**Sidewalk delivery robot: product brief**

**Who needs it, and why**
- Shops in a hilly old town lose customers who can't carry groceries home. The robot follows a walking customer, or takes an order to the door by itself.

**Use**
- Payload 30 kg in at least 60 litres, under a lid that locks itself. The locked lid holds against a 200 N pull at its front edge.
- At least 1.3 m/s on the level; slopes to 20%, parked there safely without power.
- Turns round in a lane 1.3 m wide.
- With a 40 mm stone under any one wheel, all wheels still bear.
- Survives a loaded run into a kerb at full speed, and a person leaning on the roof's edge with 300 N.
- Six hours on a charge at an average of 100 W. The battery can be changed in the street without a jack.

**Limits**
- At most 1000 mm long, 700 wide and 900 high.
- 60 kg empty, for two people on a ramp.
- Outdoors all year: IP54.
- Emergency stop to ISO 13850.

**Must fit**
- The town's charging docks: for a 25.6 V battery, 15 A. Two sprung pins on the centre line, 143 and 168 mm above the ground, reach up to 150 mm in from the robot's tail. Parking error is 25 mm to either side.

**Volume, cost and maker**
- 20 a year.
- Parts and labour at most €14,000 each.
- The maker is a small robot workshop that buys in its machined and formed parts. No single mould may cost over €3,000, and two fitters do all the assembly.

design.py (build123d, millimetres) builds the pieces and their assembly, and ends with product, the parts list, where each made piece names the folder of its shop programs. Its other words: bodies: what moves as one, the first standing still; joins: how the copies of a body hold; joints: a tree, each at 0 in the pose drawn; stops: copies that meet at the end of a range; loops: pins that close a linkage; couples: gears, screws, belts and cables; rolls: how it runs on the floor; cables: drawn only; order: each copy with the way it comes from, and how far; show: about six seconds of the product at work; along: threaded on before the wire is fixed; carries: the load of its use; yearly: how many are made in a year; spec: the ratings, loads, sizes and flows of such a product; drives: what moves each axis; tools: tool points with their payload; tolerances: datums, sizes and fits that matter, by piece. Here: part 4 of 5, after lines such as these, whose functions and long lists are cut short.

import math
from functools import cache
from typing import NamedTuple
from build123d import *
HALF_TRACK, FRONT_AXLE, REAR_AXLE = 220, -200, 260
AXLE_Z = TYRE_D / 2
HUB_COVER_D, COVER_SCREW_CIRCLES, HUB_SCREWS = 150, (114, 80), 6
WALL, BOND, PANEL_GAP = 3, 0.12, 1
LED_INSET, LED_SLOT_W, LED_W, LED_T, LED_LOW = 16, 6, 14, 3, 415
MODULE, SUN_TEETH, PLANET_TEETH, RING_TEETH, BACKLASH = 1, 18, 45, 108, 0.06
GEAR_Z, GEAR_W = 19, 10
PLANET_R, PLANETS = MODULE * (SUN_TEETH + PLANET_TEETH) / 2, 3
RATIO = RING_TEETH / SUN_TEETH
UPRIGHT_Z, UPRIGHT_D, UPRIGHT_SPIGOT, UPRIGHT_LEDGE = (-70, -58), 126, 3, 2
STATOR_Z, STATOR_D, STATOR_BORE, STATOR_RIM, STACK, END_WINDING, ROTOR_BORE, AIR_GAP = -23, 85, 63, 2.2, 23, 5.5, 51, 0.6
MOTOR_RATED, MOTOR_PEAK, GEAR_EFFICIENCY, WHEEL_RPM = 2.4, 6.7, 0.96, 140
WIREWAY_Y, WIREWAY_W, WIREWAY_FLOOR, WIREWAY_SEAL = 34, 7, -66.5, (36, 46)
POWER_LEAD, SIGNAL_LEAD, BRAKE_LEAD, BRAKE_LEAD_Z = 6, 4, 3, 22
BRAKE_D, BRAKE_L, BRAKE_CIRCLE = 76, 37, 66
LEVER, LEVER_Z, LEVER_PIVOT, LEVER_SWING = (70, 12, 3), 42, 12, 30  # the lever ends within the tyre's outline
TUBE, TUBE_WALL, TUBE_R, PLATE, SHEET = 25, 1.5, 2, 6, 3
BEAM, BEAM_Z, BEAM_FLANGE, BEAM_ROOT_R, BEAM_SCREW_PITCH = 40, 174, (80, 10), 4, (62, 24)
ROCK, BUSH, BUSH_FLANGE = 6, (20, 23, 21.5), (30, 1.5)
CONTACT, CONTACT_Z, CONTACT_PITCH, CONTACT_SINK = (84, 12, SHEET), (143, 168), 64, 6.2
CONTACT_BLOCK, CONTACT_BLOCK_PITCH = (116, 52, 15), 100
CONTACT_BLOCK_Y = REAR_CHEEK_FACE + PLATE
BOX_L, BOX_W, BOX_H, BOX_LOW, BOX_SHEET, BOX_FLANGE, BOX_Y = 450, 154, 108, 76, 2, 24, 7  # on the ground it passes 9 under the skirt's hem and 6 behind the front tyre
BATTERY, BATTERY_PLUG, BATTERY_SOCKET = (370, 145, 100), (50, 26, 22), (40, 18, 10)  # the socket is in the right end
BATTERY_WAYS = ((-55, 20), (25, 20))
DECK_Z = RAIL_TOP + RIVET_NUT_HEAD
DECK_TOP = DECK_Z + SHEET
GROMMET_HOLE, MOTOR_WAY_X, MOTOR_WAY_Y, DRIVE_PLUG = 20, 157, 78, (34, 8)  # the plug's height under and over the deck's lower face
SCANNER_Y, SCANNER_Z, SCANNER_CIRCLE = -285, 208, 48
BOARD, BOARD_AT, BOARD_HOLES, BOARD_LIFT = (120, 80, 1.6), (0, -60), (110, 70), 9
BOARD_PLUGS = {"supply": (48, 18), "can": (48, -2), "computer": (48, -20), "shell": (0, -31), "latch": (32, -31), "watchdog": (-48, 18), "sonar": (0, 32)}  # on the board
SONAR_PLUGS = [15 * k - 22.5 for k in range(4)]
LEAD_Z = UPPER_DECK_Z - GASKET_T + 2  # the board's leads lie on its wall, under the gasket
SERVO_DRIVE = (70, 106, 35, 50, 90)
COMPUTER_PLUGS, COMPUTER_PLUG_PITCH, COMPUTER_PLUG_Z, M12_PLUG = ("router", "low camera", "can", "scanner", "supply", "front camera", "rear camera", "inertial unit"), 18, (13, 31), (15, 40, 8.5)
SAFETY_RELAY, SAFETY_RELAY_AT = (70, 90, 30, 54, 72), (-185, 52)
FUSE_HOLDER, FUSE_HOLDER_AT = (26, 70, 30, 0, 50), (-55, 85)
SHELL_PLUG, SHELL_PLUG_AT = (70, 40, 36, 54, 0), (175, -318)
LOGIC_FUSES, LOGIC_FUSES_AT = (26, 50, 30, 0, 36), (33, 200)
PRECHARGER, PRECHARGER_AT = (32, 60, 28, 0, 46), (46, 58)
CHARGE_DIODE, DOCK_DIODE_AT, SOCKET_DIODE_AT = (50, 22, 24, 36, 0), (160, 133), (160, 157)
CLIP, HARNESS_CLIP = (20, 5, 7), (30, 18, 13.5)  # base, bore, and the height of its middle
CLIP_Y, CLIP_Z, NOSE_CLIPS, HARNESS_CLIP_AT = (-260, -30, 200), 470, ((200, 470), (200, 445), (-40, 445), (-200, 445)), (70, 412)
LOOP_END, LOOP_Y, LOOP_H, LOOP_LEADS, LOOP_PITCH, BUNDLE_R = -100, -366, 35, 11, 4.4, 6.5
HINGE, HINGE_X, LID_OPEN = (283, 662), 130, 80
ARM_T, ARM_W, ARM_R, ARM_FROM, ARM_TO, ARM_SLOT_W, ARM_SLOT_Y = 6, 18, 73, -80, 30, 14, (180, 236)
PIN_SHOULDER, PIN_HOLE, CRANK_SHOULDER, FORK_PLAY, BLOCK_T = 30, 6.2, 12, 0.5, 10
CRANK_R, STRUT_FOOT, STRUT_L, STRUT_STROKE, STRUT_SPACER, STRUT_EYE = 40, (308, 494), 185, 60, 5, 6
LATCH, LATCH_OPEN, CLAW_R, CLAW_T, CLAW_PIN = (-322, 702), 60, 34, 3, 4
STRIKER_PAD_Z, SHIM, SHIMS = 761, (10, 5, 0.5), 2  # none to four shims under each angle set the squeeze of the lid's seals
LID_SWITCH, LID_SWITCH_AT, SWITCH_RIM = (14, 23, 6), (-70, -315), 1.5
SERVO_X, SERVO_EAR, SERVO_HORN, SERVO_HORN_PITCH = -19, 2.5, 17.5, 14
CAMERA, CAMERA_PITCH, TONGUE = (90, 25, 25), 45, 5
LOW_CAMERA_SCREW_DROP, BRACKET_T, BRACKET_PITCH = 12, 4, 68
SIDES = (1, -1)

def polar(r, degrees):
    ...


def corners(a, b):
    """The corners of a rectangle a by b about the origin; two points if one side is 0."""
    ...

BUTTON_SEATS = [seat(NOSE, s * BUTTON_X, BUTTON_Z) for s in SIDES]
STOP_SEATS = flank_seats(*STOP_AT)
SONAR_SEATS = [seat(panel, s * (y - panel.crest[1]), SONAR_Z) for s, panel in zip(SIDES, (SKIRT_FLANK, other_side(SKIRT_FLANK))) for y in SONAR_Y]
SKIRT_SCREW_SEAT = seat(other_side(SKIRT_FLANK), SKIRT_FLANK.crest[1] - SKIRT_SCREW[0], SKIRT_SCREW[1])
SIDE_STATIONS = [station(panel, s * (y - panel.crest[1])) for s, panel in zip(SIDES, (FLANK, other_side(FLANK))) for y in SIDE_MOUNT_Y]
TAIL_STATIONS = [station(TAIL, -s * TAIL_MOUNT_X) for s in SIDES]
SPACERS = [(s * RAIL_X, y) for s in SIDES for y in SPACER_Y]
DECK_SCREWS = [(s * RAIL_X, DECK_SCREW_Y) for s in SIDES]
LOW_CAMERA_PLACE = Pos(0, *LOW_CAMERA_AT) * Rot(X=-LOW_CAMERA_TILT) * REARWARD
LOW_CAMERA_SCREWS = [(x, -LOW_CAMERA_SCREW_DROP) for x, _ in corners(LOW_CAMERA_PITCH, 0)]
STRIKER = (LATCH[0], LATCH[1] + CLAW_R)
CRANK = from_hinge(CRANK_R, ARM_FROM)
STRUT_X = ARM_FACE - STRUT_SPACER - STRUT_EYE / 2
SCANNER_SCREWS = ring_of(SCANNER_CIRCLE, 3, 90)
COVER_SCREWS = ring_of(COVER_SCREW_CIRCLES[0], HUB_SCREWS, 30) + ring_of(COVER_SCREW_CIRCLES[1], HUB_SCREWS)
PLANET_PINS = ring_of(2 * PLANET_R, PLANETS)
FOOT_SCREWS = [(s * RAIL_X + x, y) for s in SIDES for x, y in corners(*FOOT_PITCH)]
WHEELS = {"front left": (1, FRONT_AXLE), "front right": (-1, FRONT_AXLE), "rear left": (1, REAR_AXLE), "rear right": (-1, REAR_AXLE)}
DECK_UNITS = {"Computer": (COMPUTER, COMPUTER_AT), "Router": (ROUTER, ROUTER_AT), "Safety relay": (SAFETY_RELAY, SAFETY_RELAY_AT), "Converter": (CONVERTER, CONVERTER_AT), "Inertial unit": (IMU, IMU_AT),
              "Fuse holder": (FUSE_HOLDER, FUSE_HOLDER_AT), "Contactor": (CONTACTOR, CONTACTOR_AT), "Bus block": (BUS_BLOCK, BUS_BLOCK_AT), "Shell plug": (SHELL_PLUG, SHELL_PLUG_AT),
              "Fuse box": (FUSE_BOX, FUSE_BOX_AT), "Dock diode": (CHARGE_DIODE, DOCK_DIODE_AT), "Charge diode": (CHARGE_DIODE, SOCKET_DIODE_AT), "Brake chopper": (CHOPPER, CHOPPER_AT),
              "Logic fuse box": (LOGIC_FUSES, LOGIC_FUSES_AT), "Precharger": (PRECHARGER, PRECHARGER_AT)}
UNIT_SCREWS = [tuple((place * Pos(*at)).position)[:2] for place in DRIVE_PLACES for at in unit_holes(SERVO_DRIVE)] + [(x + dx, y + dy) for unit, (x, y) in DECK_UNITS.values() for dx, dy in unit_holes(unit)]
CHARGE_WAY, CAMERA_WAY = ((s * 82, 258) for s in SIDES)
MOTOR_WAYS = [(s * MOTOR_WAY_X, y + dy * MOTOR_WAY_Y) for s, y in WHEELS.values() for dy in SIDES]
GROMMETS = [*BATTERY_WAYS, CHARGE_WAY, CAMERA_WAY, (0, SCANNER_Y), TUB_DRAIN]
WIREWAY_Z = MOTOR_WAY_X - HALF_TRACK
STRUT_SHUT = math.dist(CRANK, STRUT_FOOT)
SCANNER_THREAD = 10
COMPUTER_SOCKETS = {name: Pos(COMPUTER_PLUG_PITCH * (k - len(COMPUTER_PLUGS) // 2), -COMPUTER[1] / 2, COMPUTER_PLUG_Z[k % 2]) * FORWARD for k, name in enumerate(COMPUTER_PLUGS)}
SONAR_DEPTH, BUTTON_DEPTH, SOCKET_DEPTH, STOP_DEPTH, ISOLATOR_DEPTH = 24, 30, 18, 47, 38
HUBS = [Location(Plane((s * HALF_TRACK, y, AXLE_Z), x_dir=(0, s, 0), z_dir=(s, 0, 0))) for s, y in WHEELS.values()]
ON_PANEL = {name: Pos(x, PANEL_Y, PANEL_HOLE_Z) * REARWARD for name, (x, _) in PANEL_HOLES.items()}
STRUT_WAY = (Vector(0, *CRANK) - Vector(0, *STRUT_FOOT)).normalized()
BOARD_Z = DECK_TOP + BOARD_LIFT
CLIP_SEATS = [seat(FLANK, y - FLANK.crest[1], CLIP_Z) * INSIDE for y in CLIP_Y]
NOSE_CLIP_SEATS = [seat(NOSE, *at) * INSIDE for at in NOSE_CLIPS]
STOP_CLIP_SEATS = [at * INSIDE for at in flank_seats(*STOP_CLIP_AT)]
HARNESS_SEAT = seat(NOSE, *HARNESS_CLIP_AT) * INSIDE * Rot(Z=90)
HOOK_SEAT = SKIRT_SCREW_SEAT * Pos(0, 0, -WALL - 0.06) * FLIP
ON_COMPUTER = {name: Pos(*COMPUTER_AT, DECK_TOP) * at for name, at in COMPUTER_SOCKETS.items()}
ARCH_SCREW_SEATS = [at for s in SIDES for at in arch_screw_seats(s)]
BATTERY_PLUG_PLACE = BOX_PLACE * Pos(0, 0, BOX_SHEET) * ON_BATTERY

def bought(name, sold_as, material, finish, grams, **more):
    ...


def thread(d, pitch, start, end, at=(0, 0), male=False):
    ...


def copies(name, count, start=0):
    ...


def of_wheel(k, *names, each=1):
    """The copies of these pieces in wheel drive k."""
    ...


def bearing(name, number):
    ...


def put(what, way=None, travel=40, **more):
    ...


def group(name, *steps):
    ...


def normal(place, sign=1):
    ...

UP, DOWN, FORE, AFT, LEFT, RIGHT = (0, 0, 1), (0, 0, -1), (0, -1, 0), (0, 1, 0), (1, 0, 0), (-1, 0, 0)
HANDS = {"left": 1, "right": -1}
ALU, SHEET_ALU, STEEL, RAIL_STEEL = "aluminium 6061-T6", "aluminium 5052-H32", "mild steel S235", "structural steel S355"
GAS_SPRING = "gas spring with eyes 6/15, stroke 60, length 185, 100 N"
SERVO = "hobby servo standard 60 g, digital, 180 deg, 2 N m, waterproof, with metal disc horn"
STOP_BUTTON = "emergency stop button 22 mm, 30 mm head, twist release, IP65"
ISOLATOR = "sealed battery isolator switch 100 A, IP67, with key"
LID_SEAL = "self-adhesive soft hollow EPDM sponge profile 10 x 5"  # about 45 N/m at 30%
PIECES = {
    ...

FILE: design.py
    **{k: v for name in ("Power lead seal", "Signal lead seal") for k, v in bought(name, "polyurethane sealant", "polyurethane rubber", "black rubber", 0.3).items()},
    **bought("Striker sleeve", "spacer sleeve 6.2 x 8 x 2", "stainless steel 304", "stainless steel", 0.3),
    **bought("Striker shim", "shim ring 5 x 10 x 0.5, stainless, DIN 988", "stainless steel 304", "stainless steel", 0.2),
    **bought("Lid switch", "potted reed switch 23 x 14 x 6, normally open, closes at 1.5 to 2 mT, self-adhesive", "PA6", "black plastic", 3),
    **bought("Tub washer", "sealing washer 6.4 x 18 with a bonded EPDM face", "stainless steel 304", "stainless steel", 2.8),
    **bought("Contact screw", "countersunk thread-forming screw 3 x 10", "stainless steel 304", "stainless steel", 0.5, threads=[thread(3, -1.3, 0, -8.5, male=True)]),
    **bought("Hinge pin", "stainless shoulder screw 6 x 30, M5 x 9.5", "stainless steel 304", "stainless steel", 10, threads=[thread(5, 0.8, -PIN_SHOULDER, -PIN_SHOULDER - 9.5, male=True)]),  # for the arms and the gas springs' feet
    **bought("Strut crank pin", "stainless shoulder screw 6 x 12, M5 x 6", "stainless steel 304", "stainless steel", 6, threads=[thread(5, 0.8, -CRANK_SHOULDER, -CRANK_SHOULDER - ARM_T, male=True)]),
    **bought("Strut spacer", "spacer sleeve 6 x 10 x 5", "PA6", "white plastic", 0.3),
    **bought("Gas spring tube", GAS_SPRING, STEEL, "black paint", 56),
    **bought("Gas spring rod", GAS_SPRING, "steel C35", "chrome", 28),
    **bought("Latch servo", SERVO, "PA6-GF30", "black plastic", 58),
    **bought("Latch servo horn", SERVO, "aluminium", "aluminium", 4, threads=[thread(3, 0.5, SERVO_HORN, SERVO_HORN - 3.5, at) for at in corners(SERVO_HORN_PITCH, 0)]),
    **{k: v for name in ("Left lid seal", "Right lid seal") for k, v in bought(name, LID_SEAL, "foam", "grey rubber", 6).items()},
    **bought("Front seal", LID_SEAL, "foam", "grey rubber", 3),
    **bought("Tail seal", "self-adhesive soft hollow EPDM sponge profile 10 x 12", "foam", "black rubber", 6),
    **bought("Tub seal", "self-adhesive soft EPDM sponge strip 15 x 10", "foam", "black rubber", 35),
    **{k: v for name in ("Left arm seal", "Right arm seal") for k, v in bought(name, "self-adhesive EPDM lip strip 24 x 2, slit", "rubber EPDM", "black rubber", 3).items()},
    **{k: v for name in ("Grommet", "Roof grommet") for k, v in bought(name, "push-in rubber bush with a tapered lip, hole 20, bore 15, panel 3", "rubber EPDM", "black rubber", 2.2, flexible=True).items()},
    **{k: v for name in ("Left LED strip", "Right LED strip") for k, v in bought(name, "blue LED strip 12 V 6 W, silicone sleeve, IP67, self-adhesive", "silicone", "#4a5cff plastic", 60).items()},
    **bought("Call button", "panel push button 22 mm, momentary, flush, 1 NO + 2 NC, lit blue 12 V, IP67", "stainless steel 304", "#3aa0d8 plastic", 33, threads=[thread(22, 1, 0, -16, male=True)]),
    **bought("Start button", "panel push button 22 mm, momentary, flush, 2 NO, IP67", "stainless steel 304", "dark grey plastic", 33, threads=[thread(22, 1, 0, -16, male=True)]),
    **bought("Ultrasonic sensor", "ultrasonic range sensor M22, 12 V, IP67", "PBT", "light grey plastic", 25, threads=[thread(22, 1, 0, -14, male=True)]),
    **{k: v for name in ("Button nut", "Sensor nut") for k, v in bought(name, "panel nut M22 x 1", "brass", "nickel", 4, threads=[thread(22, 1, -WALL - 0.05, -WALL - 3.05)]).items()},
    **bought("Panel nut", "panel nut M22 x 1", "brass", "nickel", 4, threads=[thread(22, 1, -SHEET, -SHEET - 3)]),
    **{k: v for name in ("Socket nut", "Plug nut") for k, v in bought(name, "panel nut M20 x 1", "brass", "nickel", 4, threads=[thread(20, 1, -SHEET, -SHEET - 3)]).items()},
    **bought("Drive plug", "keyed circular panel socket M20 with its plug, 30 A or signal insert, IP67", "PA6-GF30", "black plastic", 30, threads=[thread(20, 1, 0, -DRIVE_PLUG[1], male=True)]),  # both halves as one
    **bought("Computer plug", "moulded circular cable plug M12, keyed, straight, IP67", "TPU", "black plastic", 14, threads=[thread(12, 1, 0, -M12_PLUG[2], male=True)]),
    **bought("Stop button", STOP_BUTTON, "PA6", "yellow plastic", 14, threads=[thread(22, 1, 0, -13, male=True)]),
    **bought("Stop button head", STOP_BUTTON, "PA6", "red plastic", 9),
    **bought("Stop plate", "round yellow legend plate 60 x 1 for a 22 mm emergency stop button", "ABS", "yellow plastic", 3),
    **bought("Stop contacts", "sealed contact block 2 NC for a 22 mm button, 6 A, IP67", "PA6", "grey plastic", 28),
    **bought("Isolator", ISOLATOR, "PA6-GF30", "black plastic", 110, threads=[thread(22, 1, 0, 14, male=True)]),
    **bought("Isolator key", ISOLATOR, "PA6-GF30", "dark grey plastic", 12),
    **bought("Charge socket", "circular panel socket 20 mm, 2 poles, 15 A, IP67", "brass", "nickel", 25, threads=[thread(20, 1, 0, -10, male=True)]),
    **bought("Battery", "sealed LiFePO4 battery 25.6 V 30 Ah, 100 A peak, IP65, with protection board, thermistor and CAN", "ABS", "blue plastic", 7300),
    **bought("Battery plug", "keyed latching battery plug, touch-safe, 2 poles 100 A and 4 signal pins, IP67", "PA6-GF30", "black plastic", 60),
    **bought("Depth camera", "stereo depth camera 90 x 25 x 25, USB 5 V 2 W, IP54", "aluminium", "dark grey paint", 72, threads=[thread(3, 0.5, 0, 6, at) for at in corners(CAMERA_PITCH, 0)]),
    **bought("Low camera", "time-of-flight depth camera 44 x 44 x 20, 90 x 70 deg, USB 5 V 2 W, IP67", "aluminium", "grey paint", 70, threads=[thread(3, 0.5, 0, 7, at) for at in LOW_CAMERA_SCREWS]),  # it sees the ground and the dock from 0.15 m behind
    **bought("Laser scanner", "planar laser scanner 360 deg, 25 m, USB 5 V 2 W, IP65", "PC", "black plastic", 170, threads=[thread(4, 0.7, 0, -SCANNER_THREAD, at) for at in SCANNER_SCREWS]),
    **bought("Antenna", "satellite and cellular puck antenna 46 x 14, IP67, self-adhesive", "ABS", "black plastic", 45),
    **bought("Servo drive", "brushless servo drive 24 V, 15 A, 30 A peak, CAN, brake output, safe torque off, IP54", "aluminium", "dark grey paint", 300),
    **bought("Computer", "fanless computer 12 V 25 W, CAN, USB, Ethernet on M12 sockets, IP65", "aluminium", "black anodised aluminium", 950,
             threads=[{"male": False, "d": 12, "pitch": 1, "from": list(at.position), "to": list((at * Pos(0, 0, -M12_PLUG[2] - 1)).position)} for at in COMPUTER_SOCKETS.values()]),
    **bought("Router", "cellular router with satellite receiver, 12 V 4 W, IP54", "aluminium", "aluminium", 130),
    **bought("Safety relay", "safety relay 12 V, two channels, enable input, monitored manual reset with feedback loop, 3 NO + 1 NC, IP54", "PC", "yellow plastic", 160),
    **bought("Converter", "potted DC converter 24 V to 12 V, 10 A, current-limited", "aluminium", "aluminium", 280),
    **bought("Inertial unit", "inertial measurement unit, USB 5 V, IP67", "aluminium", "orange paint", 40),
    **bought("Fuse holder", "fuse holder with 60 A fuse, 58 V, IP54", "PA6-GF30", "black plastic", 60),
    **bought("Fuse box", "blade fuse box, 32 V, with two 20 A fuses, IP54", "PA6-GF30", "black plastic", 70),
    **bought("Logic fuse box", "mini blade fuse box, 32 V, with two 10 A fuses, IP54", "PA6-GF30", "black plastic", 40),
    **bought("Precharger", "potted precharge module 24 V, relay and 4.7 ohm resistor, 12 V coil output at 2 V difference, 1 s time-out", "aluminium", "aluminium", 80),
    **{k: v for name in ("Dock diode", "Charge diode") for k, v in bought(name, "potted ideal diode module 60 V, 30 A", "aluminium", "aluminium", 45).items()},
    **bought("Brake chopper", "braking chopper, on at 29 V, with 2.7 ohm resistor and thermal cut-out, IP65", "aluminium", "aluminium", 380),
    **bought("Contactor", "sealed DC contactor 100 A, coil 12 V with suppressor, with mirror contact", "PA6-GF30", "black plastic", 190),
    **bought("Bus block", "two-pole distribution block 100 A, five 20 A fused ways, IP54", "PA6-GF30", "grey plastic", 150),
    **bought("Shell plug", "keyed multipole plug and socket, power, signal, two USB and coaxial inserts, IP65", "aluminium", "grey paint", 140),  # both halves as one
}

# On a 20% slope 98 kg ask 5.4 N m of each wheel to climb, 6.6 to speed up, and 4.7 to stand; the brakes hold 12. Turning on the spot at a friction of 0.8 asks 13.9 for a few seconds, of 13.8 rated and 38.6 peak.
BODIES = {"frame": ["Rail-1"], "rocker": ["Axle beam-2", *copies("Rocker bush", 2), *copies("Buffer", 2)]}
JOINTS = [{"name": "rocker", "type": "hinge", "on": "frame", "moves": "rocker", "at": [0, REAR_AXLE, BEAM_Z], "axis": AFT, "range": [-ROCK, ROCK], "holds_by": "load"}]  # the ground moves it, so that all four tyres bear
JOINS, COUPLES, DRIVES, LOOPS, STOPS, CORE_STEPS, WHEEL_STEPS = [], [], [], [], [], [], []
for k, (name, (s, y)) in enumerate(WHEELS.items()):
    carrier, n, out, inward = "rocker" if y == REAR_AXLE else "frame", k + 1, (s, 0, 0), (-s, 0, 0)
    wheel, motor, centre = f"{name} wheel", f"{name} rotor", list(HUBS[k].position)
    BODIES[carrier] += [
        *of_wheel(k, "Motor housing", "Seal sleeve", "Housing circlip", "Inner spacer", "Stator", "Windings", "Encoder reader", "Upright", "Brake", "Power lead seal", "Signal lead seal"),
        *of_wheel(k, "Wheel bearing inner", "Rotor bearing outer", "Encoder screw", each=2),
        *of_wheel(k, "Planet pin", "Planet spacer", "Planet clip", "Brake screw", each=3),
        *of_wheel(k, "Planet bearing inner", each=2 * PLANETS),
        *of_wheel(k, "Housing screw", "Upright screw", each=4),
    ]
    BODIES[wheel] = of_wheel(k, "Rim", "Tyre", "Hub cover", "Bearing spacer", "End cap", "Ring gear", "Lip seal") + of_wheel(k, "Wheel bearing outer", each=2) + of_wheel(k, "Rim screw", each=HUB_SCREWS) + of_wheel(k, "Cover screw", each=len(COVER_SCREWS))
    BODIES[motor] = of_wheel(k, "Rotor shaft", "Rotor", "Sun gear", "Encoder ring", "Brake disc", "Brake key") + of_wheel(k, "Rotor bearing inner", each=2)
    JOINTS += [{"name": body, "type": "hinge", "on": carrier, "moves": body, "at": centre, "axis": LEFT} for body in (wheel, motor)]
    release, pair = f"{name} release", [f"Brake lever-{n}", f"Brake-{n}"]
    BODIES[release] = pair[:1]
    JOINTS.append({"name": release, "type": "hinge", "on": carrier, "moves": release, "at": centre, "axis": LEFT, "range": [-LEVER_SWING, LEVER_SWING], "holds_by": pair})
    STOPS += [{"joint": release, "at": way * LEVER_SWING, "between": pair} for way in SIDES]
    DRIVES.append({"joint": wheel, "by": [f"Stator-{n}", f"Rotor-{n}"], "rated": round(MOTOR_RATED * RATIO * GEAR_EFFICIENCY, 1), "peak": round(MOTOR_PEAK * RATIO * GEAR_EFFICIENCY, 1), "speed": WHEEL_RPM * 6, "brake": True})
    JOINS += [[f"{a}-{n}", f"{b}-{n}", how] for a, b, how in (("Stator", "Motor housing", "glue"), ("Rotor", "Rotor shaft", "glue"), ("Sun gear", "Rotor shaft", "press"), ("Encoder ring", "Rotor shaft", "glue"), ("Brake key", "Rotor shaft", "press"), ("Lip seal", "Rim", "press"), ("Seal sleeve", "Motor housing", "press"), ("Tyre", "Rim", "press"), ("Housing circlip", "Motor housing", "snap"))]
    JOINS += [[f"{lead} lead seal-{n}", f"Upright-{n}", "glue"] for lead in ("Power", "Signal")]
    JOINS += [[copy, f"Upright-{n}", "glue"] for copy in of_wheel(k, "Brake screw", each=3)]  # threadlocker
    for m, seat_in in ((2 * k + 1, "Upright"), (2 * k + 2, "Motor housing")):
        JOINS += [[f"Wheel bearing outer-{m}", f"Rim-{n}", "press"], [f"Rotor bearing outer-{m}", f"{seat_in}-{n}", "glue"], [f"Rotor bearing inner-{m}", f"Rotor shaft-{n}", "press"]]
    planet_steps = []
    for j, at in enumerate(PLANET_PINS):
        m, body = PLANETS * k + j + 1, f"{name} planet {j + 1}"
        outer_rings = copies("Planet bearing outer", 2, 2 * m - 2)
        BODIES[body] = [f"Planet gear-{m}", f"Planet circlip-{m}", *outer_rings]
        JOINTS.append({"name": body, "type": "hinge", "on": carrier, "moves": body, "at": list((HUBS[k] * Pos(*at, GEAR_Z + GEAR_W / 2)).position), "axis": LEFT})
        COUPLES.append({"follows": body, "drive": wheel, "ratio": RING_TEETH / PLANET_TEETH, "between": [f"Planet gear-{m}", f"Ring gear-{n}"]})
        JOINS += [[f"Planet pin-{m}", f"Motor housing-{n}", "press"], [f"Planet circlip-{m}", f"Planet gear-{m}", "snap"], *[[copy, f"Planet gear-{m}", "press"] for copy in outer_rings]]
        planet_steps.append(group(body, put(f"Planet gear-{m}"), put(f"Planet circlip-{m}", out, 15), put(bearing("Planet bearing", 2 * m - 1), inward, 15), put(f"Planet spacer-{m}", out, 15), put(bearing("Planet bearing", 2 * m), out, 15)))
        planet_steps += [put(f"@{body}", out, 25), put(f"Planet clip-{m}", path=[[0, -10 * s, 0], [20 * s, 0, 0]])]
    COUPLES.append({"follows": motor, "drive": f"{name} planet 1", "ratio": -PLANET_TEETH / SUN_TEETH, "between": [f"Sun gear-{n}", f"Planet gear-{PLANETS * k + 1}"]})
    CORE_STEPS.append(group(
        f"{name} drive",
        put(f"Motor housing-{n}"),
        put(of_wheel(k, "Planet pin", each=PLANETS), out, 20),
        put(of_wheel(k, "Stator", "Windings"), inward, 90),
        group(motor, put(f"Rotor shaft-{n}"), put(f"Rotor-{n}", out, 60), put(bearing("Rotor bearing", 2 * n), out, 30), put(f"Sun gear-{n}", out, 20), put(f"Encoder ring-{n}", inward, 60), put(bearing("Rotor bearing", 2 * n - 1), inward, 40)),
        put(f"@{motor}", inward, 110),
        group(f"{name} upright", put(f"Upright-{n}"), put(f"Encoder reader-{n}", out, 20), put(of_wheel(k, "Encoder screw", each=2), out, 20)),
        put(f"@{name} upright", inward, 60),
        put(of_wheel(k, "Housing screw", each=4), inward, 50),
        put(f"Seal sleeve-{n}", out, 90),
        put(f"Brake key-{n}", UP, 110),
        put(of_wheel(k, "Brake", "Brake disc", "Brake lever"), inward, 40),
        put(of_wheel(k, "Brake screw", each=3), inward, 55),
        put(of_wheel(k, "Power lead seal", "Signal lead seal"), in_place="poured"),
        group(f"{name} rim", put(f"Rim-{n}"), put(f"Lip seal-{n}", inward, 20), put(bearing("Wheel bearing", 2 * n - 1), out, 75), put(of_wheel(k, "Bearing spacer", "Inner spacer"), out, 65), put(bearing("Wheel bearing", 2 * n), out, 30)),
        put(f"@{name} rim", out, 100),
        put(f"Housing circlip-{n}", out, 30),
        *planet_steps,
        put(f"Ring gear-{n}", out, 30),
        put(f"End cap-{n}", out, 20),
        put(of_wheel(k, "Rim screw", each=HUB_SCREWS), out, 40),
        put(f"Tyre-{n}", out, 100),
        put(f"Hub cover-{n}", out, 20),
        put(of_wheel(k, "Cover screw", each=len(COVER_SCREWS)), out, 20),
    ))
    WHEEL_STEPS.append([put(f"@{name} drive", out, 60), put(of_wheel(k, "Upright screw", each=4), inward, 30)])

BODIES["lid"] = ["Lid-1", "Left lid block-1", "Right lid block-1", "Striker block-1", "Striker bolt-1", "Striker nut-1", "Striker roller inner-1", *copies("Striker sleeve", 2), *copies("Striker angle", 2), *copies("Striker screw", 2), *copies("Striker shim", 2 * SHIMS),
                 "Lid magnet-1", *copies("Hinge arm", 2), *copies("Lid insert", 6), *copies("Arm screw", 4), *copies("Strut crank pin", 2), *copies("Strut spacer", 2)]
BODIES["roller"] = ["Striker roller outer-1"]
BODIES["claw"] = ["Latch claw-1", "Latch servo horn-1", *copies("Claw screw", 2)]
JOINTS += [
    {"name": "latch", "type": "hinge", "on": "frame", "moves": "claw", "at": [0, *LATCH], "axis": LEFT, "range": [0, LATCH_OPEN]},
    {"name": "lid", "type": "hinge", "on": "frame", "moves": "lid", "at": [0, *HINGE], "axis": RIGHT, "range": [0, LID_OPEN], "after": {"latch": LATCH_OPEN}},
    {"name": "roller", "type": "hinge", "on": "lid", "moves": "roller", "at": [0, *STRIKER], "axis": LEFT},
]
# Shut, the gas springs give 4 N m against the lid's 7.6, so it lies on its seals, and its switch calls the claw. It is lifted by its nose edge with 5 N, rises by itself from about 20 degrees, and is held open with 7.6 N m.
# The seals press back with 50 N at the striker, which asks 0.3 N m of the claw; twice as stiff, they would ask 0.55. With a flat battery the lid stays locked until the charger is plugged in.
DRIVES.append({"joint": "latch", "by": ["Latch servo-1", "Latch servo horn-1"], "rated": 0.7, "peak": 2, "speed": 300, "brake": False})
HINGE_STEPS, STRUT_STEPS, LID_STEPS = [], [], []
for k, (hand, s) in enumerate(HANDS.items()):
    n, Hand, inward, rod, tube = k + 1, hand.capitalize(), (-s, 0, 0), f"{hand} strut rod", f"{hand} strut tube"
    foot_at, crank_at = [s * STRUT_X, *STRUT_FOOT], [s * STRUT_X, *CRANK]
    BODIES[rod], BODIES[tube] = [f"Gas spring rod-{n}"], [f"Gas spring tube-{n}"]
    JOINTS += [
        {"name": rod, "type": "hinge", "on": "frame", "moves": rod, "at": foot_at, "axis": LEFT},
        {"name": tube, "type": "slide", "on": rod, "moves": tube, "at": crank_at, "axis": list(STRUT_WAY), "range": [STRUT_L - STRUT_STROKE - STRUT_SHUT, STRUT_L - STRUT_SHUT]},
    ]
    LOOPS.append({"between": [tube, "lid"], "at": crank_at, "axis": LEFT})
    JOINS += [[f"{Hand} {part}-1", "Shell-1", "glue"] for part in ("light arch", "LED strip", "lid seal", "arm seal", "hinge block")] + [[f"{Hand} lid block-1", "Lid-1", "glue"]]
    JOINS += [[insert, f"{Hand} lid block-1", "press"] for insert in copies("Lid insert", 2, 2 * k)]
    JOINS.append([f"Strut crank pin-{n}", f"Hinge arm-{n}", "glue"])  # threadlocker
    HINGE_STEPS += [
        put(f"{Hand} hinge block-1", DOWN, 400),
        put(f"Hinge arm-{n}", path=[[0, 40, -70], [0, 0, -400]], turn={"at": [0, ARM_SLOT_Y[0], 700], "axis": RIGHT, "angle": 70}),
        put(f"{Hand} arm seal-1", (0, 1, 0.2), 70),
        put(f"Hinge pin-{n}", path=[[-55 * s, 0, 0], [0, 0, -400]]),
    ]
    STRUT_STEPS += [put([f"Gas spring tube-{n}", f"Gas spring rod-{n}"], path=[[0, -40, 0], [0, 0, -400]]), put(f"Strut spacer-{n}", path=[[0, -40, 0], [0, 0, -400]])]
    STRUT_STEPS += [put([f"Hinge pin-{n + 2}", f"Strut crank pin-{n}"], path=[[-55 * s, 0, 0], [0, 0, -400]])]
    STRUT_STEPS += [put([f"{name}-{n}", f"{name}-{n + 2}"], path=[[20 * s, 0, 0], [0, 0, -400]]) for name in ("Hinge washer", "Hinge nut")]
    LID_STEPS += [group(f"{hand} lid block", put(f"{Hand} lid block-1"), put(copies("Lid insert", 2, 2 * k), inward, 40)), put(f"@{hand} lid block", UP, 100)]
    LID_STEPS.append(put(copies("Arm screw", 2, 2 * k), path=[[-40 * s, 0, 0], [0, 0, 100]]))

SKIRT_MOUNTS, SHELL_MOUNTS = (copies(f"{cover} side mount", 4) + copies(f"{cover} tail mount", 2) for cover in ("Skirt", "Shell"))
MOUNT_WAYS = [-Plane(at).x_dir for at in SIDE_STATIONS + TAIL_STATIONS]
DECK_UNIT_COPIES = copies("Servo drive", 4) + [f"{name}-1" for name in DECK_UNITS]
JOINS += [
    *[[cross, rail_copy, "weld"] for cross in (*copies("Cross tube", 2), "Front bar-1", "Tail bar-1") for rail_copy in copies("Rail", 2)],  # TIG
    *[[f"Outrigger-{n}", f"Rail-{n}", "weld"] for n in (1, 2)],
    *[[copy, f"{other}-{k + 1}", "weld"] for k in (0, 1) for name, other in (("Axle post", "Rail"), ("Axle post", "Axle foot"), ("Rail cap", "Rail"), ("Box hanger", "Rail")) for copy in copies(name, 2, 2 * k)],
    ["Front cheek-1", "Cross tube-1", "weld"],
    ["Rear cheek-1", "Cross tube-2", "weld"],
    *[[nut, "Rail-1" if x > 0 else "Rail-2", "crimp"] for nut, (x, _) in zip(copies("Rivet nut", 8), SPACERS + DECK_SCREWS)],
    *[[nut, "Tail bar-1", "crimp"] for nut in copies("Rivet nut", 2, 8)],
    *[[copy, "Axle beam-2", "press"] for copy in copies("Rocker bush", 2)],  # bushes and lip seals are sold oversize, and drawn to their holes
    *[[plug_copy, tube_copy, "press"] for plug_copy, tube_copy in zip(copies("Tube plug", 6), ("Front bar-1", "Front bar-1", *copies("Outrigger", 2), "Tail bar-1", "Tail bar-1"))],
    *[[copy, "Deck-1", "snap"] for copy in copies("Grommet", len(GROMMETS))],
    ["Roof grommet-1", "Shell-1", "snap"],
    *[[copy, "Deck-1", "press"] for copy in copies("Board standoff", 4) + copies("Unit nut", len(UNIT_SCREWS))],  # self-clinching
    *[[pad, strap_copy, "glue"] for pad, strap_copy in zip(copies("Strap pad", 2), copies("Battery strap", 2))],
    *[[pad, "Battery box-1", "glue"] for pad in copies("Side pad", 2)],
    ["Battery plug-1", "Battery-1", "press"],  # it latches in by its maker's catch
    ["Drain tube-1", "Cargo tub-1", "glue"],
    ["Board housing-1", "Deck-1", "glue"],
    ["Board gasket-1", "Upper deck-1", "glue"],
    *[[copy, "Skirt-1", "glue"] for copy in (*SKIRT_MOUNTS, "Tail surround-1", "Harness tray-1")],
    *[[copy, "Shell-1", "glue"] for copy in (*SHELL_MOUNTS, *copies("Cable clip", len(CLIP_SEATS + NOSE_CLIP_SEATS + STOP_CLIP_SEATS)), "Harness clip-1", "Slot bezel-1", "Sensor shelf-1", "Tail seal-1", "Front seal-1", "Tub seal-1")],
    *[[insert, mount, "press"] for insert, mount in zip(copies("Mount insert", 6), SHELL_MOUNTS)],
    ["Slot pane-1", "Slot bezel-1", "glue"],
    *[[copy, "Sensor shelf-1", "glue"] for copy in ("Antenna-1", "Lid switch-1", "Claw pin-1")],
    ["Lid magnet-1", "Striker block-1", "glue"],
    *[[insert, "Striker block-1", "press"] for insert in copies("Lid insert", 2, 4)],
    ["Striker block-1", "Lid-1", "glue"],
    *[[contacts, stop, "press"] for contacts, stop in zip(copies("Stop contacts", 3), copies("Stop button", 3))],  # they latch on by their maker's bayonet
]

# Screws and studs without a lock nut are set with medium threadlocker, and metal-to-metal seats are greased. The faces of housing, ring gear, end cap and brake are bedded
# on sealant, the seal sleeves and the planets' outer rings on retaining compound, gears and labyrinths are packed with grease, and the frame is powder coated before its rivet nuts go in. None of these is drawn
# For service the shell lifts off on a loop of its harness (six screws, one plug), then the tub (six screws), and all on the deck unscrews from above. A wheel drive comes off whole: two plugs under the deck, and
# four screws from inboard. A tyre comes off behind its hub cover. Without power the four brake levers free the wheels, and the tail bar takes a tow strap.
# The battery is changed with the robot on its wheels: its box is let down to the ground (four screws), drawn out to the right under the hem until the plug shows, unplugged, and drawn clear.
ORDER = [
    put("Rail-1"),
    put(copies("Cross tube", 2), RIGHT, 30),
    put("Rail-2", RIGHT, 30),
    put("Front bar-1", FORE, 30),
    put("Tail bar-1", AFT, 30),
    put("Outrigger-1", LEFT, 30),
    put("Outrigger-2", RIGHT, 30),
    put(["Front cheek-1", "Rear cheek-1"], DOWN, 60),
    put(copies("Axle post", 4) + copies("Rail cap", 4) + copies("Box hanger", 4), DOWN, 90),
    put(copies("Axle foot", 2), DOWN, 90),
    put(copies("Rivet nut", 8), UP, 20),
    put(copies("Rivet nut", 2, 8), DOWN, 130),
    put(copies("Tube plug", 6)[::2], LEFT, 20),
    put(copies("Tube plug", 6)[1::2], RIGHT, 20),
    *CORE_STEPS,
    group("front axle", put("Axle beam-1"), *WHEEL_STEPS[0], *WHEEL_STEPS[1]),
    put("@front axle", DOWN, 100),
    put(copies("Axle screw", len(FOOT_SCREWS)), UP, 80),
    group("rear axle", put("Axle beam-2"), put("Rocker bush-1", FORE, 25), put("Rocker bush-2", AFT, 25), put(copies("Buffer", 2), UP, 20), *WHEEL_STEPS[2], *WHEEL_STEPS[3]),
    put("@rear axle", DOWN, 120),
    put("Rocker pin-1", AFT, 160),
    put("Rocker washer-1", path=[[0, -30, 0], [0, 0, -200]]),
    put("Rocker nut-1", path=[[0, -30, 0], [0, 0, -200]]),
    put("Contact block-1", AFT, 90),
    put(copies("Block screw", 2), AFT, 90),
    put(copies("Charge contact", 2), AFT, 90),
    put(copies("Contact screw", 4), AFT, 90),
    group("low camera", put("Camera bracket-1"), put("Low camera-1", normal(LOW_CAMERA_PLACE), 30), put(copies("Low camera screw", 2), normal(LOW_CAMERA_PLACE, -1), 15)),
    put("@low camera", path=[[0, 40, 0], [0, 0, -100]]),
    put(copies("Bracket washer", 2), DOWN, 100),
    put(copies("Bracket screw", 2), DOWN, 100),
    group(
        "deck",
        put("Deck-1"),
        put(copies("Board standoff", 4) + copies("Unit nut", len(UNIT_SCREWS)), DOWN, 20),
        put(copies("Grommet", len(GROMMETS)), UP, 80),
        put(copies("Drive plug", len(MOTOR_WAYS)), DOWN, 20),
        put(copies("Plug nut", len(MOTOR_WAYS)), UP, 80),
        put(["Stop button-1", "Stop button head-1"], AFT, 100),
        put("Charge socket-1", AFT, 100),
        put("Isolator-1", path=[[0, -40, 0], [0, 0, 80]]),
        put(["Panel nut-1", "Socket nut-1"], path=[[0, -30, 0], [0, 0, 80]]),
        put("Panel nut-2", AFT, 100),
        put("Isolator key-1", AFT, 100, turn={"at": list(ON_PANEL["isolator"].position), "axis": AFT, "angle": 90}),
        put("Stop contacts-1", path=[[0, -20, 0], [0, 0, 80]]),
        put(DECK_UNIT_COPIES, UP, 80),
        put(copies("Unit screw", len(UNIT_SCREWS)), UP, 80),
        put("Board housing-1", UP, 70),
        put("Body board-1", UP, 70),
        put(copies("Board screw", 4), UP, 70),
        put("Scanner mount-1", DOWN, 20),
        put("Laser scanner-1", DOWN, 20),
        put(copies("Scanner screw", 3), UP, 130),
        put(copies("Computer plug", len(COMPUTER_PLUGS)), path=[[0, -12, 0], [0, 0, 80]]),
    ),
    put("@deck", UP, 120),
    put(copies("Deck screw", 2), UP, 100),
    put(copies("Deck stud", 6), UP, 100),
    put(copies("Deck spacer", 6), UP, 100),
    group(
        "skirt",
        put("Skirt-1"),
        put("Tail surround-1", path=[[0, -40, 0], [0, 0, 260]]),
        put("Harness tray-1", path=[[0, 40, 0], [0, 0, 150]]),
        put("Skirt screw-1", normal(SKIRT_SCREW_SEAT), 50),
        *[put(copy, path=[normal(HOOK_SEAT, 30), [0, 0, -80]]) for copy in ("Lead hook-1", "Skirt nut-1")],
        *[put(mount, path=[list(way * 40), [0, 0, 150]]) for mount, way in zip(SKIRT_MOUNTS, MOUNT_WAYS)],
        *[put(copy, normal(at), 70) for copy, at in zip(copies("Ultrasonic sensor", 4), SONAR_SEATS)],
        *[put(copy, path=[normal(at, -30), [0, 0, 160]]) for copy, at in zip(copies("Sensor nut", 4), SONAR_SEATS)],
    ),
    put("@skirt", UP, 260),
    group("upper deck", put("Upper deck-1"), put("Board gasket-1", DOWN, 20)),
    put("@upper deck", UP, 100),
    group("tub", put("Cargo tub-1"), put("Drain tube-1", DOWN, 20)),
    put("@tub", UP, 120),
    put(copies("Tub washer", 6), UP, 400),
    put(copies("Tub screw", 6), UP, 420),

    group(
        "shell",
        put("Shell-1"),
        *[put(f"{hand.capitalize()} LED strip-1", path=[[-120 * s, 0, -2], [0, 0, -400]]) for hand, s in HANDS.items()],
        *[put(f"{hand.capitalize()} light arch-1", (s, 0, 0), 120) for hand, s in HANDS.items()],
        *[put(copy, normal(at), 30) for copy, at in zip(copies("Arch screw", 4), ARCH_SCREW_SEATS)],
        *[put(copy, path=[normal(at, -30), [0, 0, -100]]) for copy, at in zip(copies("Arch nut", 4), ARCH_SCREW_SEATS)],
        put("Tub seal-1", DOWN, 400),
        *[step for k, (mount, way) in enumerate(zip(SHELL_MOUNTS, MOUNT_WAYS)) for step in (group(mount, put(mount), put(f"Mount insert-{k + 1}", DOWN, 20)), put(f"@{mount}", path=[list(way * 20), [0, 0, -160]]))],
        *[put(copy, normal(at), 70) for copy, at in zip(("Call button-1", "Start button-1"), BUTTON_SEATS)],
        *[put(f"Stop plate-{k + 1}", normal(at), 70) for k, at in enumerate(STOP_SEATS)],
        *[put([f"Stop button-{k + 2}", f"Stop button head-{k + 2}"], normal(at), 70) for k, at in enumerate(STOP_SEATS)],
        *[put(copy, path=[normal(at, -40), [0, 0, -350]]) for copy, at in zip(copies("Button nut", 4), BUTTON_SEATS + STOP_SEATS)],
        *[put(f"Stop contacts-{k + 2}", path=[normal(at, -30), [0, 0, -350]]) for k, at in enumerate(STOP_SEATS)],
        put("Roof grommet-1", (0, -0.3, 1), 60),
        put(copies("Cable clip", len(CLIP_Y)), path=[[-70, 0, 0], [0, 0, -250]]),
        put([*copies("Cable clip", len(NOSE_CLIPS), len(CLIP_Y)), "Harness clip-1"], path=[[0, 30, 0], [0, 0, -250]]),
        *[put(copy, path=[[-30 * s, 0, 0], [0, 0, -350]]) for copy, s in zip(copies("Cable clip", 2, len(CLIP_SEATS + NOSE_CLIP_SEATS)), SIDES)],
        *HINGE_STEPS,
        *STRUT_STEPS,
        group("slot", put("Slot bezel-1"), put("Slot pane-1", UP, 60), put("Depth camera-2", FORE, 40), put(copies("Camera screw", 2, 2), DOWN, 20)),
        put("@slot", DOWN, 400),
        group(
            "shelf",
            put("Sensor shelf-1"),
            put(["Latch servo-1", "Latch servo horn-1"], RIGHT, 110),
            put(copies("Servo screw", 4), RIGHT, 100),
            put("Latch claw-1", UP, 60),
            put([*copies("Claw screw", 2), "Claw pin-1"], LEFT, 110),
            put(["Depth camera-1", "Antenna-1", "Lid switch-1"], UP, 80),
            put(copies("Camera screw", 2), DOWN, 40),
        ),
        put("@shelf", UP, 80),
        put(["Tail seal-1", "Front seal-1"], UP, 100),
        put(["Left lid seal-1", "Right lid seal-1"], (0, -0.6, 0.8), 250),
        # The lid's three blocks are set on the arms and in the shut claw; then the lid is lowered onto their glue
        *LID_STEPS,
        group(
            "striker",
            put("Striker block-1"),
            put(["Lid magnet-1", *copies("Lid insert", 2, 4)], DOWN, 110),
            *[put(copies("Striker shim", 2, 2 * k), DOWN, 110) for k in range(SHIMS)],
            put(copies("Striker angle", 2), DOWN, 110),
            put(copies("Striker screw", 2), DOWN, 110),
        ),
        put("@striker", UP, 120),
        *[put(copy, path=[[0, 20, -12], [60, 0, 0], [0, 0, 100]]) for copy in (bearing("Striker roller", 1), *copies("Striker sleeve", 2))],
        *[put(copy, path=[[60 * s, 0, 0], [0, 0, 100]]) for copy, s in (("Striker bolt-1", 1), ("Striker nut-1", -1))],
        put("Lid-1", (0, -0.2, 1), 260),
    ),
    put("@shell", UP, 400),
    put(copies("Shell screw", 6), DOWN, 330),
    group("battery", put("Battery box-1"), put(copies("Side pad", 2), UP, 120), put("Battery-1", UP, 160), put("Battery plug-1", path=[[-12, 0, 0], [0, 0, 100]]), *[step for k in (1, 2) for step in (group(f"strap {k}", put(f"Battery strap-{k}"), put(f"Strap pad-{k}", DOWN, 130)), put(f"@strap {k}", UP, 160))], put(copies("Strap screw", 4), DOWN, 20), put(copies("Strap nut", 4), UP, 160)),
    put("@battery", path=[[0, 0, 3 - BOX_LOW], [-550, 0, 0]]),
    put(copies("Box screw", 4), DOWN, 170),
]


def cable(d, finish, points, bodies=("frame",)):
    """A cable along straight runs between these points, with bends of a little over three diameters. Point k lies on bodies[k]; the last body takes the rest."""
    points = [Vector(p) for p in points]
    ways = [(b - a).normalized() for a, b in zip(points, points[1:])]
    on = [*bodies, *bodies[-1:] * len(points)]
    through = [[on[0], list(points[0]), list(ways[0])]]
    for body, corner, before, after in zip(on[1:], points[1:], ways, ways[1:]):
        back = 3.15 * d * math.tan(math.radians(before.get_angle(after)) / 2)
        through += [[body, list(corner - before * back), list(before)], [body, list(corner + after * back), list(after)]][: 1 + (back > 0.01)]
    return {"d": d, "finish": finish, "through": [*through, [on[len(points) - 1], list(points[-1]), list(ways[-1])]]}


# Rails and what they feed:
#   25.6 V, 60 A: battery plug > fuse holder > isolator > contactor > bus block (10 mm2); minus straight to the bus block. The logic fuse box is fed behind the isolator, ahead of the contactor (10 mm2).
#   28.4 V, 15 A: charge contacts > dock diode, and charge socket > charge diode, each to a fuse of its own in the fuse box (1.5 mm2) > the fuse holder's outlet, on the battery's side of the isolator (10 mm2).
#   With the key out the battery charges, and nothing else is live. Neither the battery nor the other inlet can make an inlet live.
#   25.6 V, 5.4 A at first: logic fuse box (10 A) > precharger > bus block (1.5 mm2). It fills the drives' capacitors, and closes the contactor only within 2 V of the battery: 60 A at most, of the 100 that both bear.
#   25.6 V, 4 x 20 A: bus block > each servo drive (2 x 2.5 mm2) > drive plug > its motor (3 x 1.5 mm2, 10.5 A, 29 A peak) and its brake (0.6 A to open, then held at half voltage, from the drive's brake output).
#   25.6 V, 20 A: bus block > brake chopper (2 x 1.5 mm2). Downhill on a full battery it takes up to 310 W at 29 V, before the battery's protection opens at 29.2; the deck spreads its heat.
#   12 V, 10 A: logic fuse box (10 A) > converter > computer, router, safety relay and body board.
#   From the body board: 12 V to the four ultrasonic sensors and, switched, to both LED strips (1 A); 5 V, 2 A to the latch servo; the inputs of both push buttons and the lid switch.
#   5 V by USB from the computer, each on a socket and cable of its own: the three depth cameras, the laser scanner and the inertial unit. The antenna goes to the router.
#   Hall sensors, thermistor, encoder and release switch of each wheel > drive plug > its servo drive. CAN: computer > body board > all four drives > battery.
#   Stop: each of the safety relay's two channels runs through one NC contact of each of the three stop buttons and one of the blue call button, which halts the robot for loading.
#   The left flank's stop button is wired on from the call button, and the right one's from the start button; the shell plug links the two in series.
#   The body board's watchdog holds the relay's enable input only while its controller keeps pulsing a 0.1 s monostable, through two switches in series; it tries each at power-on by the relay's NC contact.
#   Two of the relay's contacts feed safe torque off, by a cable to each of the four drives; the third feeds the precharger, and through it the contactor's coil.
#   Without power the brakes close. The relay resets only when the start button's second contact is pressed and let go, in series with the contactor's mirror contact: neither a released stop nor a welded contactor starts it.
#   All that is on the shell passes through the shell plug, after a loop in the harness tray. The runs on the deck are tied in looms to its spacers, and the charge leads are soldered to their bars; neither is drawn
POWER, MINUS, SIGNAL, DATA, SAFETY = "red rubber", "black rubber", "grey rubber", "blue rubber", "yellow rubber"
BOARD_TOP = BOARD_Z + BOARD[2]


def plug(name, z=BOARD_TOP, shift=0):
    x, y = BOARD_PLUGS[name]
    return BOARD_AT[0] + x + shift, BOARD_AT[1] + y, z


def from_computer(name, y, *points):
    """Out of one of the computer's plugs toward the nose as far as y, and on."""
    end = (ON_COMPUTER[name] * Pos(0, 0, M12_PLUG[1])).position
    return [end, (end.X, y, end.Z), *points]


def service_loop(k, *points):
    """Lead k of the laced harness lies folded in the tray, between the shell plug and the clip on the shell. The loop lets the shell rise 400, clear of the tub."""
    x, y, z = SHELL_PLUG_AT[0] - 25 + 5 * k, LOOP_Y - LOOP_PITCH * k, DECK_TOP + 18
    u, v = polar(BUNDLE_R, 360 * k / LOOP_LEADS)
    bundled = [(HARNESS_SEAT * Pos(u, along, HARNESS_CLIP[2] + v)).position for along in (-18, 16)]
    return [(x, SHELL_PLUG_AT[1] - SHELL_PLUG[1] / 2 + 1, z), (x, y, z), (LOOP_END, y, z), (LOOP_END, y, z + LOOP_H), (20, y, z + LOOP_H), *bundled, *points]


def clipped(way, *seats):
    """Through these clips: on the nose to the left (1) or right (-1), on that side's flank rearward."""
    return [(at * Pos(0, way * along, CLIP[2])).position for at in seats for along in (12, -12)]


CABLES = []
for hub, (s, y) in zip(HUBS, WHEELS.values()):
    carrier = "rocker" if y == REAR_AXLE else "frame"
    lead, way, brake_lead = STATOR_Z - END_WINDING, WIREWAY_Z, UPRIGHT_Z[0] - BRAKE_LEAD_Z
    under, over, top, end = DECK_Z - DRIVE_PLUG[0] - AXLE_Z, DECK_Z + DRIVE_PLUG[1] - AXLE_Z, DECK_TOP + 25 - AXLE_Z, SERVO_DRIVE[1] / 2 - 1
    rise = [(100, WIREWAY_Y), (118, 66), (MOTOR_WAY_Y, 88)] if carrier == "rocker" else [(MOTOR_WAY_Y, WIREWAY_Y)]  # a bow takes up the rocker's 17 mm each way
    for d, finish, on_carrier, points in (
        (POWER_LEAD, MINUS, 3, [(3, WIREWAY_Y, lead), (3, WIREWAY_Y, way), *[(u, v, way) for u, v in rise], (MOTOR_WAY_Y, under, way)]),
        (SIGNAL_LEAD, MINUS, 3, [(-3, WIREWAY_Y, lead), (-3, WIREWAY_Y, way), *[(-u, v, way) for u, v in rise], (-MOTOR_WAY_Y, under, way)]),
        (BRAKE_LEAD, MINUS, 3, [(0, BRAKE_D / 2, brake_lead), (0, 49.5, brake_lead), (-50, 49.5, brake_lead), *[(-u, v, way - 5) for u, v in rise[1:] or [(MOTOR_WAY_Y, 70)]], (-MOTOR_WAY_Y, under, way - 5)]),
        (2, SIGNAL, 4, [(-5.5, -18, -48), (-36, -18, -48), (-36, 10, -48), (-36, 10, lead)]),
        *[(d, MINUS, 0, [(side * MOTOR_WAY_Y, over, z), (side * MOTOR_WAY_Y, top, z), (side * end, top, z)]) for d, side, z in ((POWER_LEAD, 1, way), (SIGNAL_LEAD, -1, way), (BRAKE_LEAD, -1, way - 5))],
    ):
        CABLES.append(cable(d, finish, [(hub * Pos(p)).position for p in points], [carrier] * on_carrier + ["frame"]))
PLUS_END, CAN_END, MINUS_END = ((BATTERY_PLUG_PLACE * Pos(BATTERY_PLUG[0] / 2, y, BATTERY_PLUG[2] / 2)).position for y in (-7, 0, 7))
CLIPS = [(at * Pos(0, 0, CLIP[2])).position for at in CLIP_SEATS]
CONTACT_Y = CONTACT_BLOCK_Y + CONTACT_BLOCK[2] + CONTACT[2] / 2 + 0.1
LOW_LEAD = [(LOW_CAMERA_PLACE * Pos(0, -LOW_CAMERA_SCREW_DROP, -depth)).position for depth in (0, 12)]
PRECHARGER_TOP = DECK_TOP + PRECHARGER[2]
CABLES += [cable(*run) for run in (
    (7, POWER, [PLUS_END, (PLUS_END.X, PLUS_END.Y, 186), (-120, -26, 186), (0, -26, 186), (0, 20, 186), (*BATTERY_WAYS[0], 186), (*BATTERY_WAYS[0], 276), (-55, 51, 276)]),  # battery to fuse, with slack lying on the battery
    (7, MINUS, [MINUS_END, (MINUS_END.X, MINUS_END.Y, 194), (-100, -26, 194), (80, -26, 194), (80, 20, 194), (*BATTERY_WAYS[1], 194), (*BATTERY_WAYS[1], 276), (25, 101, 276)]),  # battery to bus block
    (3, DATA, [CAN_END, (CAN_END.X, CAN_END.Y, 200), (-100, -19, 200), (80, -19, 200), (80, 14.6, 200), (25, 14.6, 200), (25, 14.6, 290), (86, 14.6, 290), (86, 60, 282), (90, 200, 282), (100, 225, 280), (100, 275, 280), (131, 275, 280)]),  # battery's CAN
    (7, POWER, [(-55, 119, 272), (-55, 215, 272), (-55, 265, 282), (-55, 292, 282)]),  # fuse to isolator
    (7, POWER, [(-35, 292, 282), (-35, 204, 282)]),  # isolator to contactor
    (7, POWER, [(-15, 162, 274), (-15, 129, 274)]),  # contactor to bus block
    (6, POWER, [(68, 101, 266), (68, 50, 266), (92, 10, 266), (92, -180, 266), (131, -180, 266)]),  # bus block to the four drives
    (6, POWER, [(-15, 101, 266), (-15, -4, 266), (-92, -4, 266), (-92, -180, 266), (-131, -180, 266)]),
    (6, POWER, [(68, 129, 266), (68, 236, 266), (131, 236, 266)]),
    (6, POWER, [(56, 129, 266), (56, 236, 266), (-131, 236, 266)]),
    (4, POWER, [(-25, 129, 264), (-25, 146, 264), (-140, 146, 264)]),  # bus block to brake chopper
    (7, POWER, [(197, 145, 292), (170, 145, 292), (135, 145, 307), (-15, 145, 307), (-55, 98, 307), (-55, 98, DECK_TOP + FUSE_HOLDER[2])]),  # fuse box to the fuse holder's outlet
    (7, POWER, [(5, 195, 272), (20, 195, 272)]),  # contactor's input to logic fuse box
    (3, POWER, [(*LOGIC_FUSES_AT, DECK_TOP + LOGIC_FUSES[2]), (*LOGIC_FUSES_AT, 297), (37, 70, 297), (37, 70, PRECHARGER_TOP)]),  # logic fuse box to precharger
    (3, POWER, [(46, 88, 268), (46, 101, 268)]),  # precharger to bus block
    (4, POWER, [(46, 190, 280), (100, 190, 276), (125, 150, 284), (125, 105, 284), (212, 105, 284), (212, 30, 274), (212, 2, 274)]),  # logic fuse box to converter
    (4, MINUS, [(80, 105, 274), (97, 105, 274), (122, 60, 274), (122, -12, 274), (148, -12, 274)]),
    (3, POWER, [(42, CONTACT_Y, CONTACT_Z[1]), (80, CONTACT_Y, CONTACT_Z[1]), (80, CONTACT_Y, 206), (80, 285, 206), (80, CHARGE_WAY[1], 233), (80, CHARGE_WAY[1], 274), (80, DOCK_DIODE_AT[1] + 5, 274), (135, DOCK_DIODE_AT[1] + 5, 274)]),  # contacts to dock diode
    (3, MINUS, [(42, CONTACT_Y, CONTACT_Z[0]), (85, CONTACT_Y, CONTACT_Z[0]), (85, CONTACT_Y, 206), (85, 285, 206), (85, CHARGE_WAY[1], 233), (85, CHARGE_WAY[1], 300), (60, 115, 300), (60, 115, 286.5)]),  # and to the bus block
    (3, POWER, [(83, 312, 292), (83, 280, 292), (110, 255, 302), (160, 200, 302), (*SOCKET_DIODE_AT, 302), (*SOCKET_DIODE_AT, DECK_TOP + CHARGE_DIODE[2])]),  # socket to charge diode
    (3, MINUS, [(88, 312, 284), (88, 280, 284), (50, 240, 302), (50, 115, 302), (50, 115, 286.5)]),  # and to the bus block
    *[(3, POWER, [(185, y, 272), (197, y, 272)]) for _, y in (DOCK_DIODE_AT, SOCKET_DIODE_AT)],  # diodes to fuse box
    (4, POWER, [(148, -42, 280), (125, -42, 280), (88, -42, LEAD_Z), plug("supply", LEAD_Z), plug("supply")]),  # 12 V
    (4, POWER, from_computer("supply", -304, (86, -304, 278), (86, -100, 274), (160, -100, 278), (160, -72, 278))),
    (3, POWER, [(148, -24, 278), (125, -24, 278), (100, -3, 298), (-120, -3, 298), (-135, -22, 270), (-149, -22, 270)]),
    (3, POWER, [(148, -4, 278), (128, -4, 278), (100, 28, 298), (-120, 28, 298), (-135, 28, 272), (-151, 28, 272)]),
    (3, DATA, from_computer("can", -279, (-27, -279, 308), (-27, -240, 308), (48, -135, LEAD_Z), plug("computer", LEAD_Z), plug("computer"))),  # CAN
    (3, DATA, [plug("can"), plug("can", LEAD_Z), (95, -62, LEAD_Z), (95, -95, 290), (95, -215, 290), (115, -225, 278), (131, -225, 278)]),
    (3, DATA, [(131, -190, 280), (110, -190, 280), (88, -190, 305), (-88, -190, 305), (-110, -190, 280), (-131, -190, 280)]),
    (3, DATA, [(-131, -170, 280), (-98, -170, 280), (-98, 250, 280), (-131, 250, 280)]),
    (3, DATA, [(-131, 268, 276), (60, 268, 276), (70, 244, 279), (131, 244, 279)]),
    (3, SAFETY, [(-151, 80, 274), (-128, 80, 274), (-128, 190, 274), (-105, 200, 274), (-105, 230, 274), (-131, 230, 274)]),  # safe torque off, to each of the four drives
    (3, SAFETY, [(-151, 72, 264), (-100, 72, 259), (-100, 138, 259), (105, 138, 259), (105, 256, 259), (131, 256, 266)]),
    (3, SAFETY, [(-151, 17, 264), (-119, 17, 264), (-119, -172, 264), (-131, -172, 266)]),
    (3, SAFETY, [(-151, 22, 264), (-98, 22, 259), (-98, -112.5, 259), (105, -112.5, 259), (105, -205, 259), (131, -205, 266)]),
    (4, SAFETY, [(25, 283, 298), (25, 250, 298), (-88, 250, 298), (-88, 62, 298), (-125, 62, 274), (-151, 62, 274)]),  # stop button to safety relay
    (4, SAFETY, [(-205, 40, DECK_TOP + SAFETY_RELAY[2]), (-205, 40, 298), (-205, -324, 298), (105, -324, 298), (122, -324, 284), (140, -324, 284)]),  # safety relay to the call and start buttons
    (3, SAFETY, [(-151, 86, 268), (-88, 86, 270), (-88, 183, 284), (-45, 183, 284)]),  # and to the contactor's mirror contact
    (3, SAFETY, [(-151, 52, 266), (-125, 52, 266), (-95, 36, 294), (55, 36, 294), (55, 36, PRECHARGER_TOP)]),  # and to the precharger
    (3, SAFETY, [(55, 72, PRECHARGER_TOP), (55, 72, 293), (-4, 135, 293), (-4, 162, 288)]),  # precharger to contactor coil
    (3, SAFETY, [plug("watchdog"), plug("watchdog", LEAD_Z), (-90, -42, LEAD_Z), (-90, 0, 303), (-100, 42, 303), (-135, 42, 272), (-151, 42, 272)]),  # watchdog, and the relay's state back
    (4, DATA, from_computer("router", -282, (-98, -282, 272), (-98, -250, 274), (-86, -215, 274), (-86, -125, 274), (-125, -110, 274), (-125, -60, 270), (-149, -60, 270))),
    (3, DATA, from_computer("inertial unit", -280, (83, -280, 286), (83, -120, 286), (130, -105, 300), (130, 70, 300), (145, 70, 264), (165, 70, 264))),
    (3, DATA, from_computer("scanner", -272, (0, SCANNER_Y, 285.5), (0, SCANNER_Y, SCANNER_Z))),
    (3, DATA, from_computer("low camera", -280, (CAMERA_WAY[0], -280, 290), (*CAMERA_WAY, 290), (*CAMERA_WAY, 233), (CAMERA_WAY[0], 285, 206), (CAMERA_WAY[0], 345, 206), (0, 345, 216), *LOW_LEAD[::-1])),
    (4, DATA, from_computer("front camera", -312, (140, -312, 282))),  # computer, router and board to the shell plug
    (4, DATA, from_computer("rear camera", SHELL_PLUG_AT[1], (140, SHELL_PLUG_AT[1], 268))),
    (3, MINUS, [(-185, -85.5, 268), (-185, -100, 268), (-215, -115, 300), (-215, -330, 300), (110, -330, 300), (125, -330, 280), (140, -330, 280)]),
    (4, SIGNAL, [plug("shell"), plug("shell", LEAD_Z), (0, -135, LEAD_Z), (120, -200, 308), (160, -283, 308), (*SHELL_PLUG_AT, 308), (*SHELL_PLUG_AT, 290.5)]),
    (3, SIGNAL, [plug("latch"), plug("latch", LEAD_Z), (32, -130, LEAD_Z), (120, -190, 308), (170, -283, 308), (183, SHELL_PLUG_AT[1], 308), (183, SHELL_PLUG_AT[1], 290.5)]),
    (2, SIGNAL, service_loop(0, (113, -378, 600), (113, -378, 724), (LID_SWITCH_AT[0], -378, 724), (LID_SWITCH_AT[0], -345, 687.5), (LID_SWITCH_AT[0], LID_SWITCH_AT[1] - LID_SWITCH[1] / 2, 687.5))),  # lid switch
    (3, MINUS, service_loop(1, (114, -371, 600), (114, -371, 692), (114, -326, 692), (81, -326, 692))),  # antenna
    (4, DATA, service_loop(2, (110, -374, 600), (110, -374, 697), (45, -385, 697))),  # front camera
    (4, DATA, service_loop(3, (90, -438, CLIP_Z), *clipped(1, NOSE_CLIP_SEATS[0]), (275, -395, CLIP_Z), CLIPS[0] - (0.5, 60, 0), *CLIPS, CLIPS[-1] + (-2, 50, 0), (70, 295, CLIP_Z), (70, 295, 643), (45, 295, 643))),  # rear camera
)]
for k, finish in enumerate((POWER, MINUS, SIGNAL)):  # latch servo
    y = 1.5 * k
    CABLES.append(cable(1.4, finish, service_loop(4 + k, (106, -371 - y, 600), (106, -371 - y, 718), (60, -377 - y, 718), (-37 - y, -377 - y, 718), (-37 - y, -340, 720), (-37 - y, -340, 712))))
for k, (s, at) in enumerate(zip(SIDES, BUTTON_SEATS)):
    back, clear = ((at * Pos(0, 0, -depth)).position for depth in (BUTTON_DEPTH, BUTTON_DEPTH + 22))
    CABLES.append(cable(4, SIGNAL, service_loop(7 + k, (clear.X, clear.Y, 470), clear, back)))
    behind_button = [(at * Pos(0, 5 * s, -depth)).position for depth in (BUTTON_DEPTH, BUTTON_DEPTH + 22)]
    into_stop = [(STOP_SEATS[k] * Pos(0, -s * (19 + ahead), -30)).position for ahead in (26, 0)]  # into the front side of its contact block, clear of the tub
    CABLES.append(cable(4, SAFETY, [*behind_button, (s * 240, -365, 590), *clipped(s, STOP_CLIP_SEATS[k]), *into_stop]))
    clips = NOSE_CLIP_SEATS[1:2] if s > 0 else NOSE_CLIP_SEATS[2:]
    CABLES.append(cable(3, POWER, service_loop(9 + k, (HARNESS_CLIP_AT[0], -445, 445), *clipped(s, *clips), (s * 262, -412, LED_LOW + 8), (s * 287, -431, LED_LOW + 8))))
for k, at in enumerate(SONAR_SEATS):
    back, clear = ((at * Pos(0, 0, -depth)).position for depth in (SONAR_DEPTH, SONAR_DEPTH + 30))
    s, shift = math.copysign(1, back.X), SONAR_PLUGS[k]
    CABLES.append(cable(2.5, SIGNAL, [back, (s * 224, clear.Y, clear.Z + 3), (s * 224, clear.Y + (-30 if clear.Y > 0 else 30), 306), (s * 224, 8 + 3 * k, 306), (shift, 8 + 3 * k, LEAD_Z), plug("sonar", LEAD_Z, shift), plug("sonar", shift=shift)]))


def press_seat(step, band):
    d, back, front = step
    return {"features": [{"at": [0, 0, (back + front) / 2], "d": d, "size": list(band)}]}
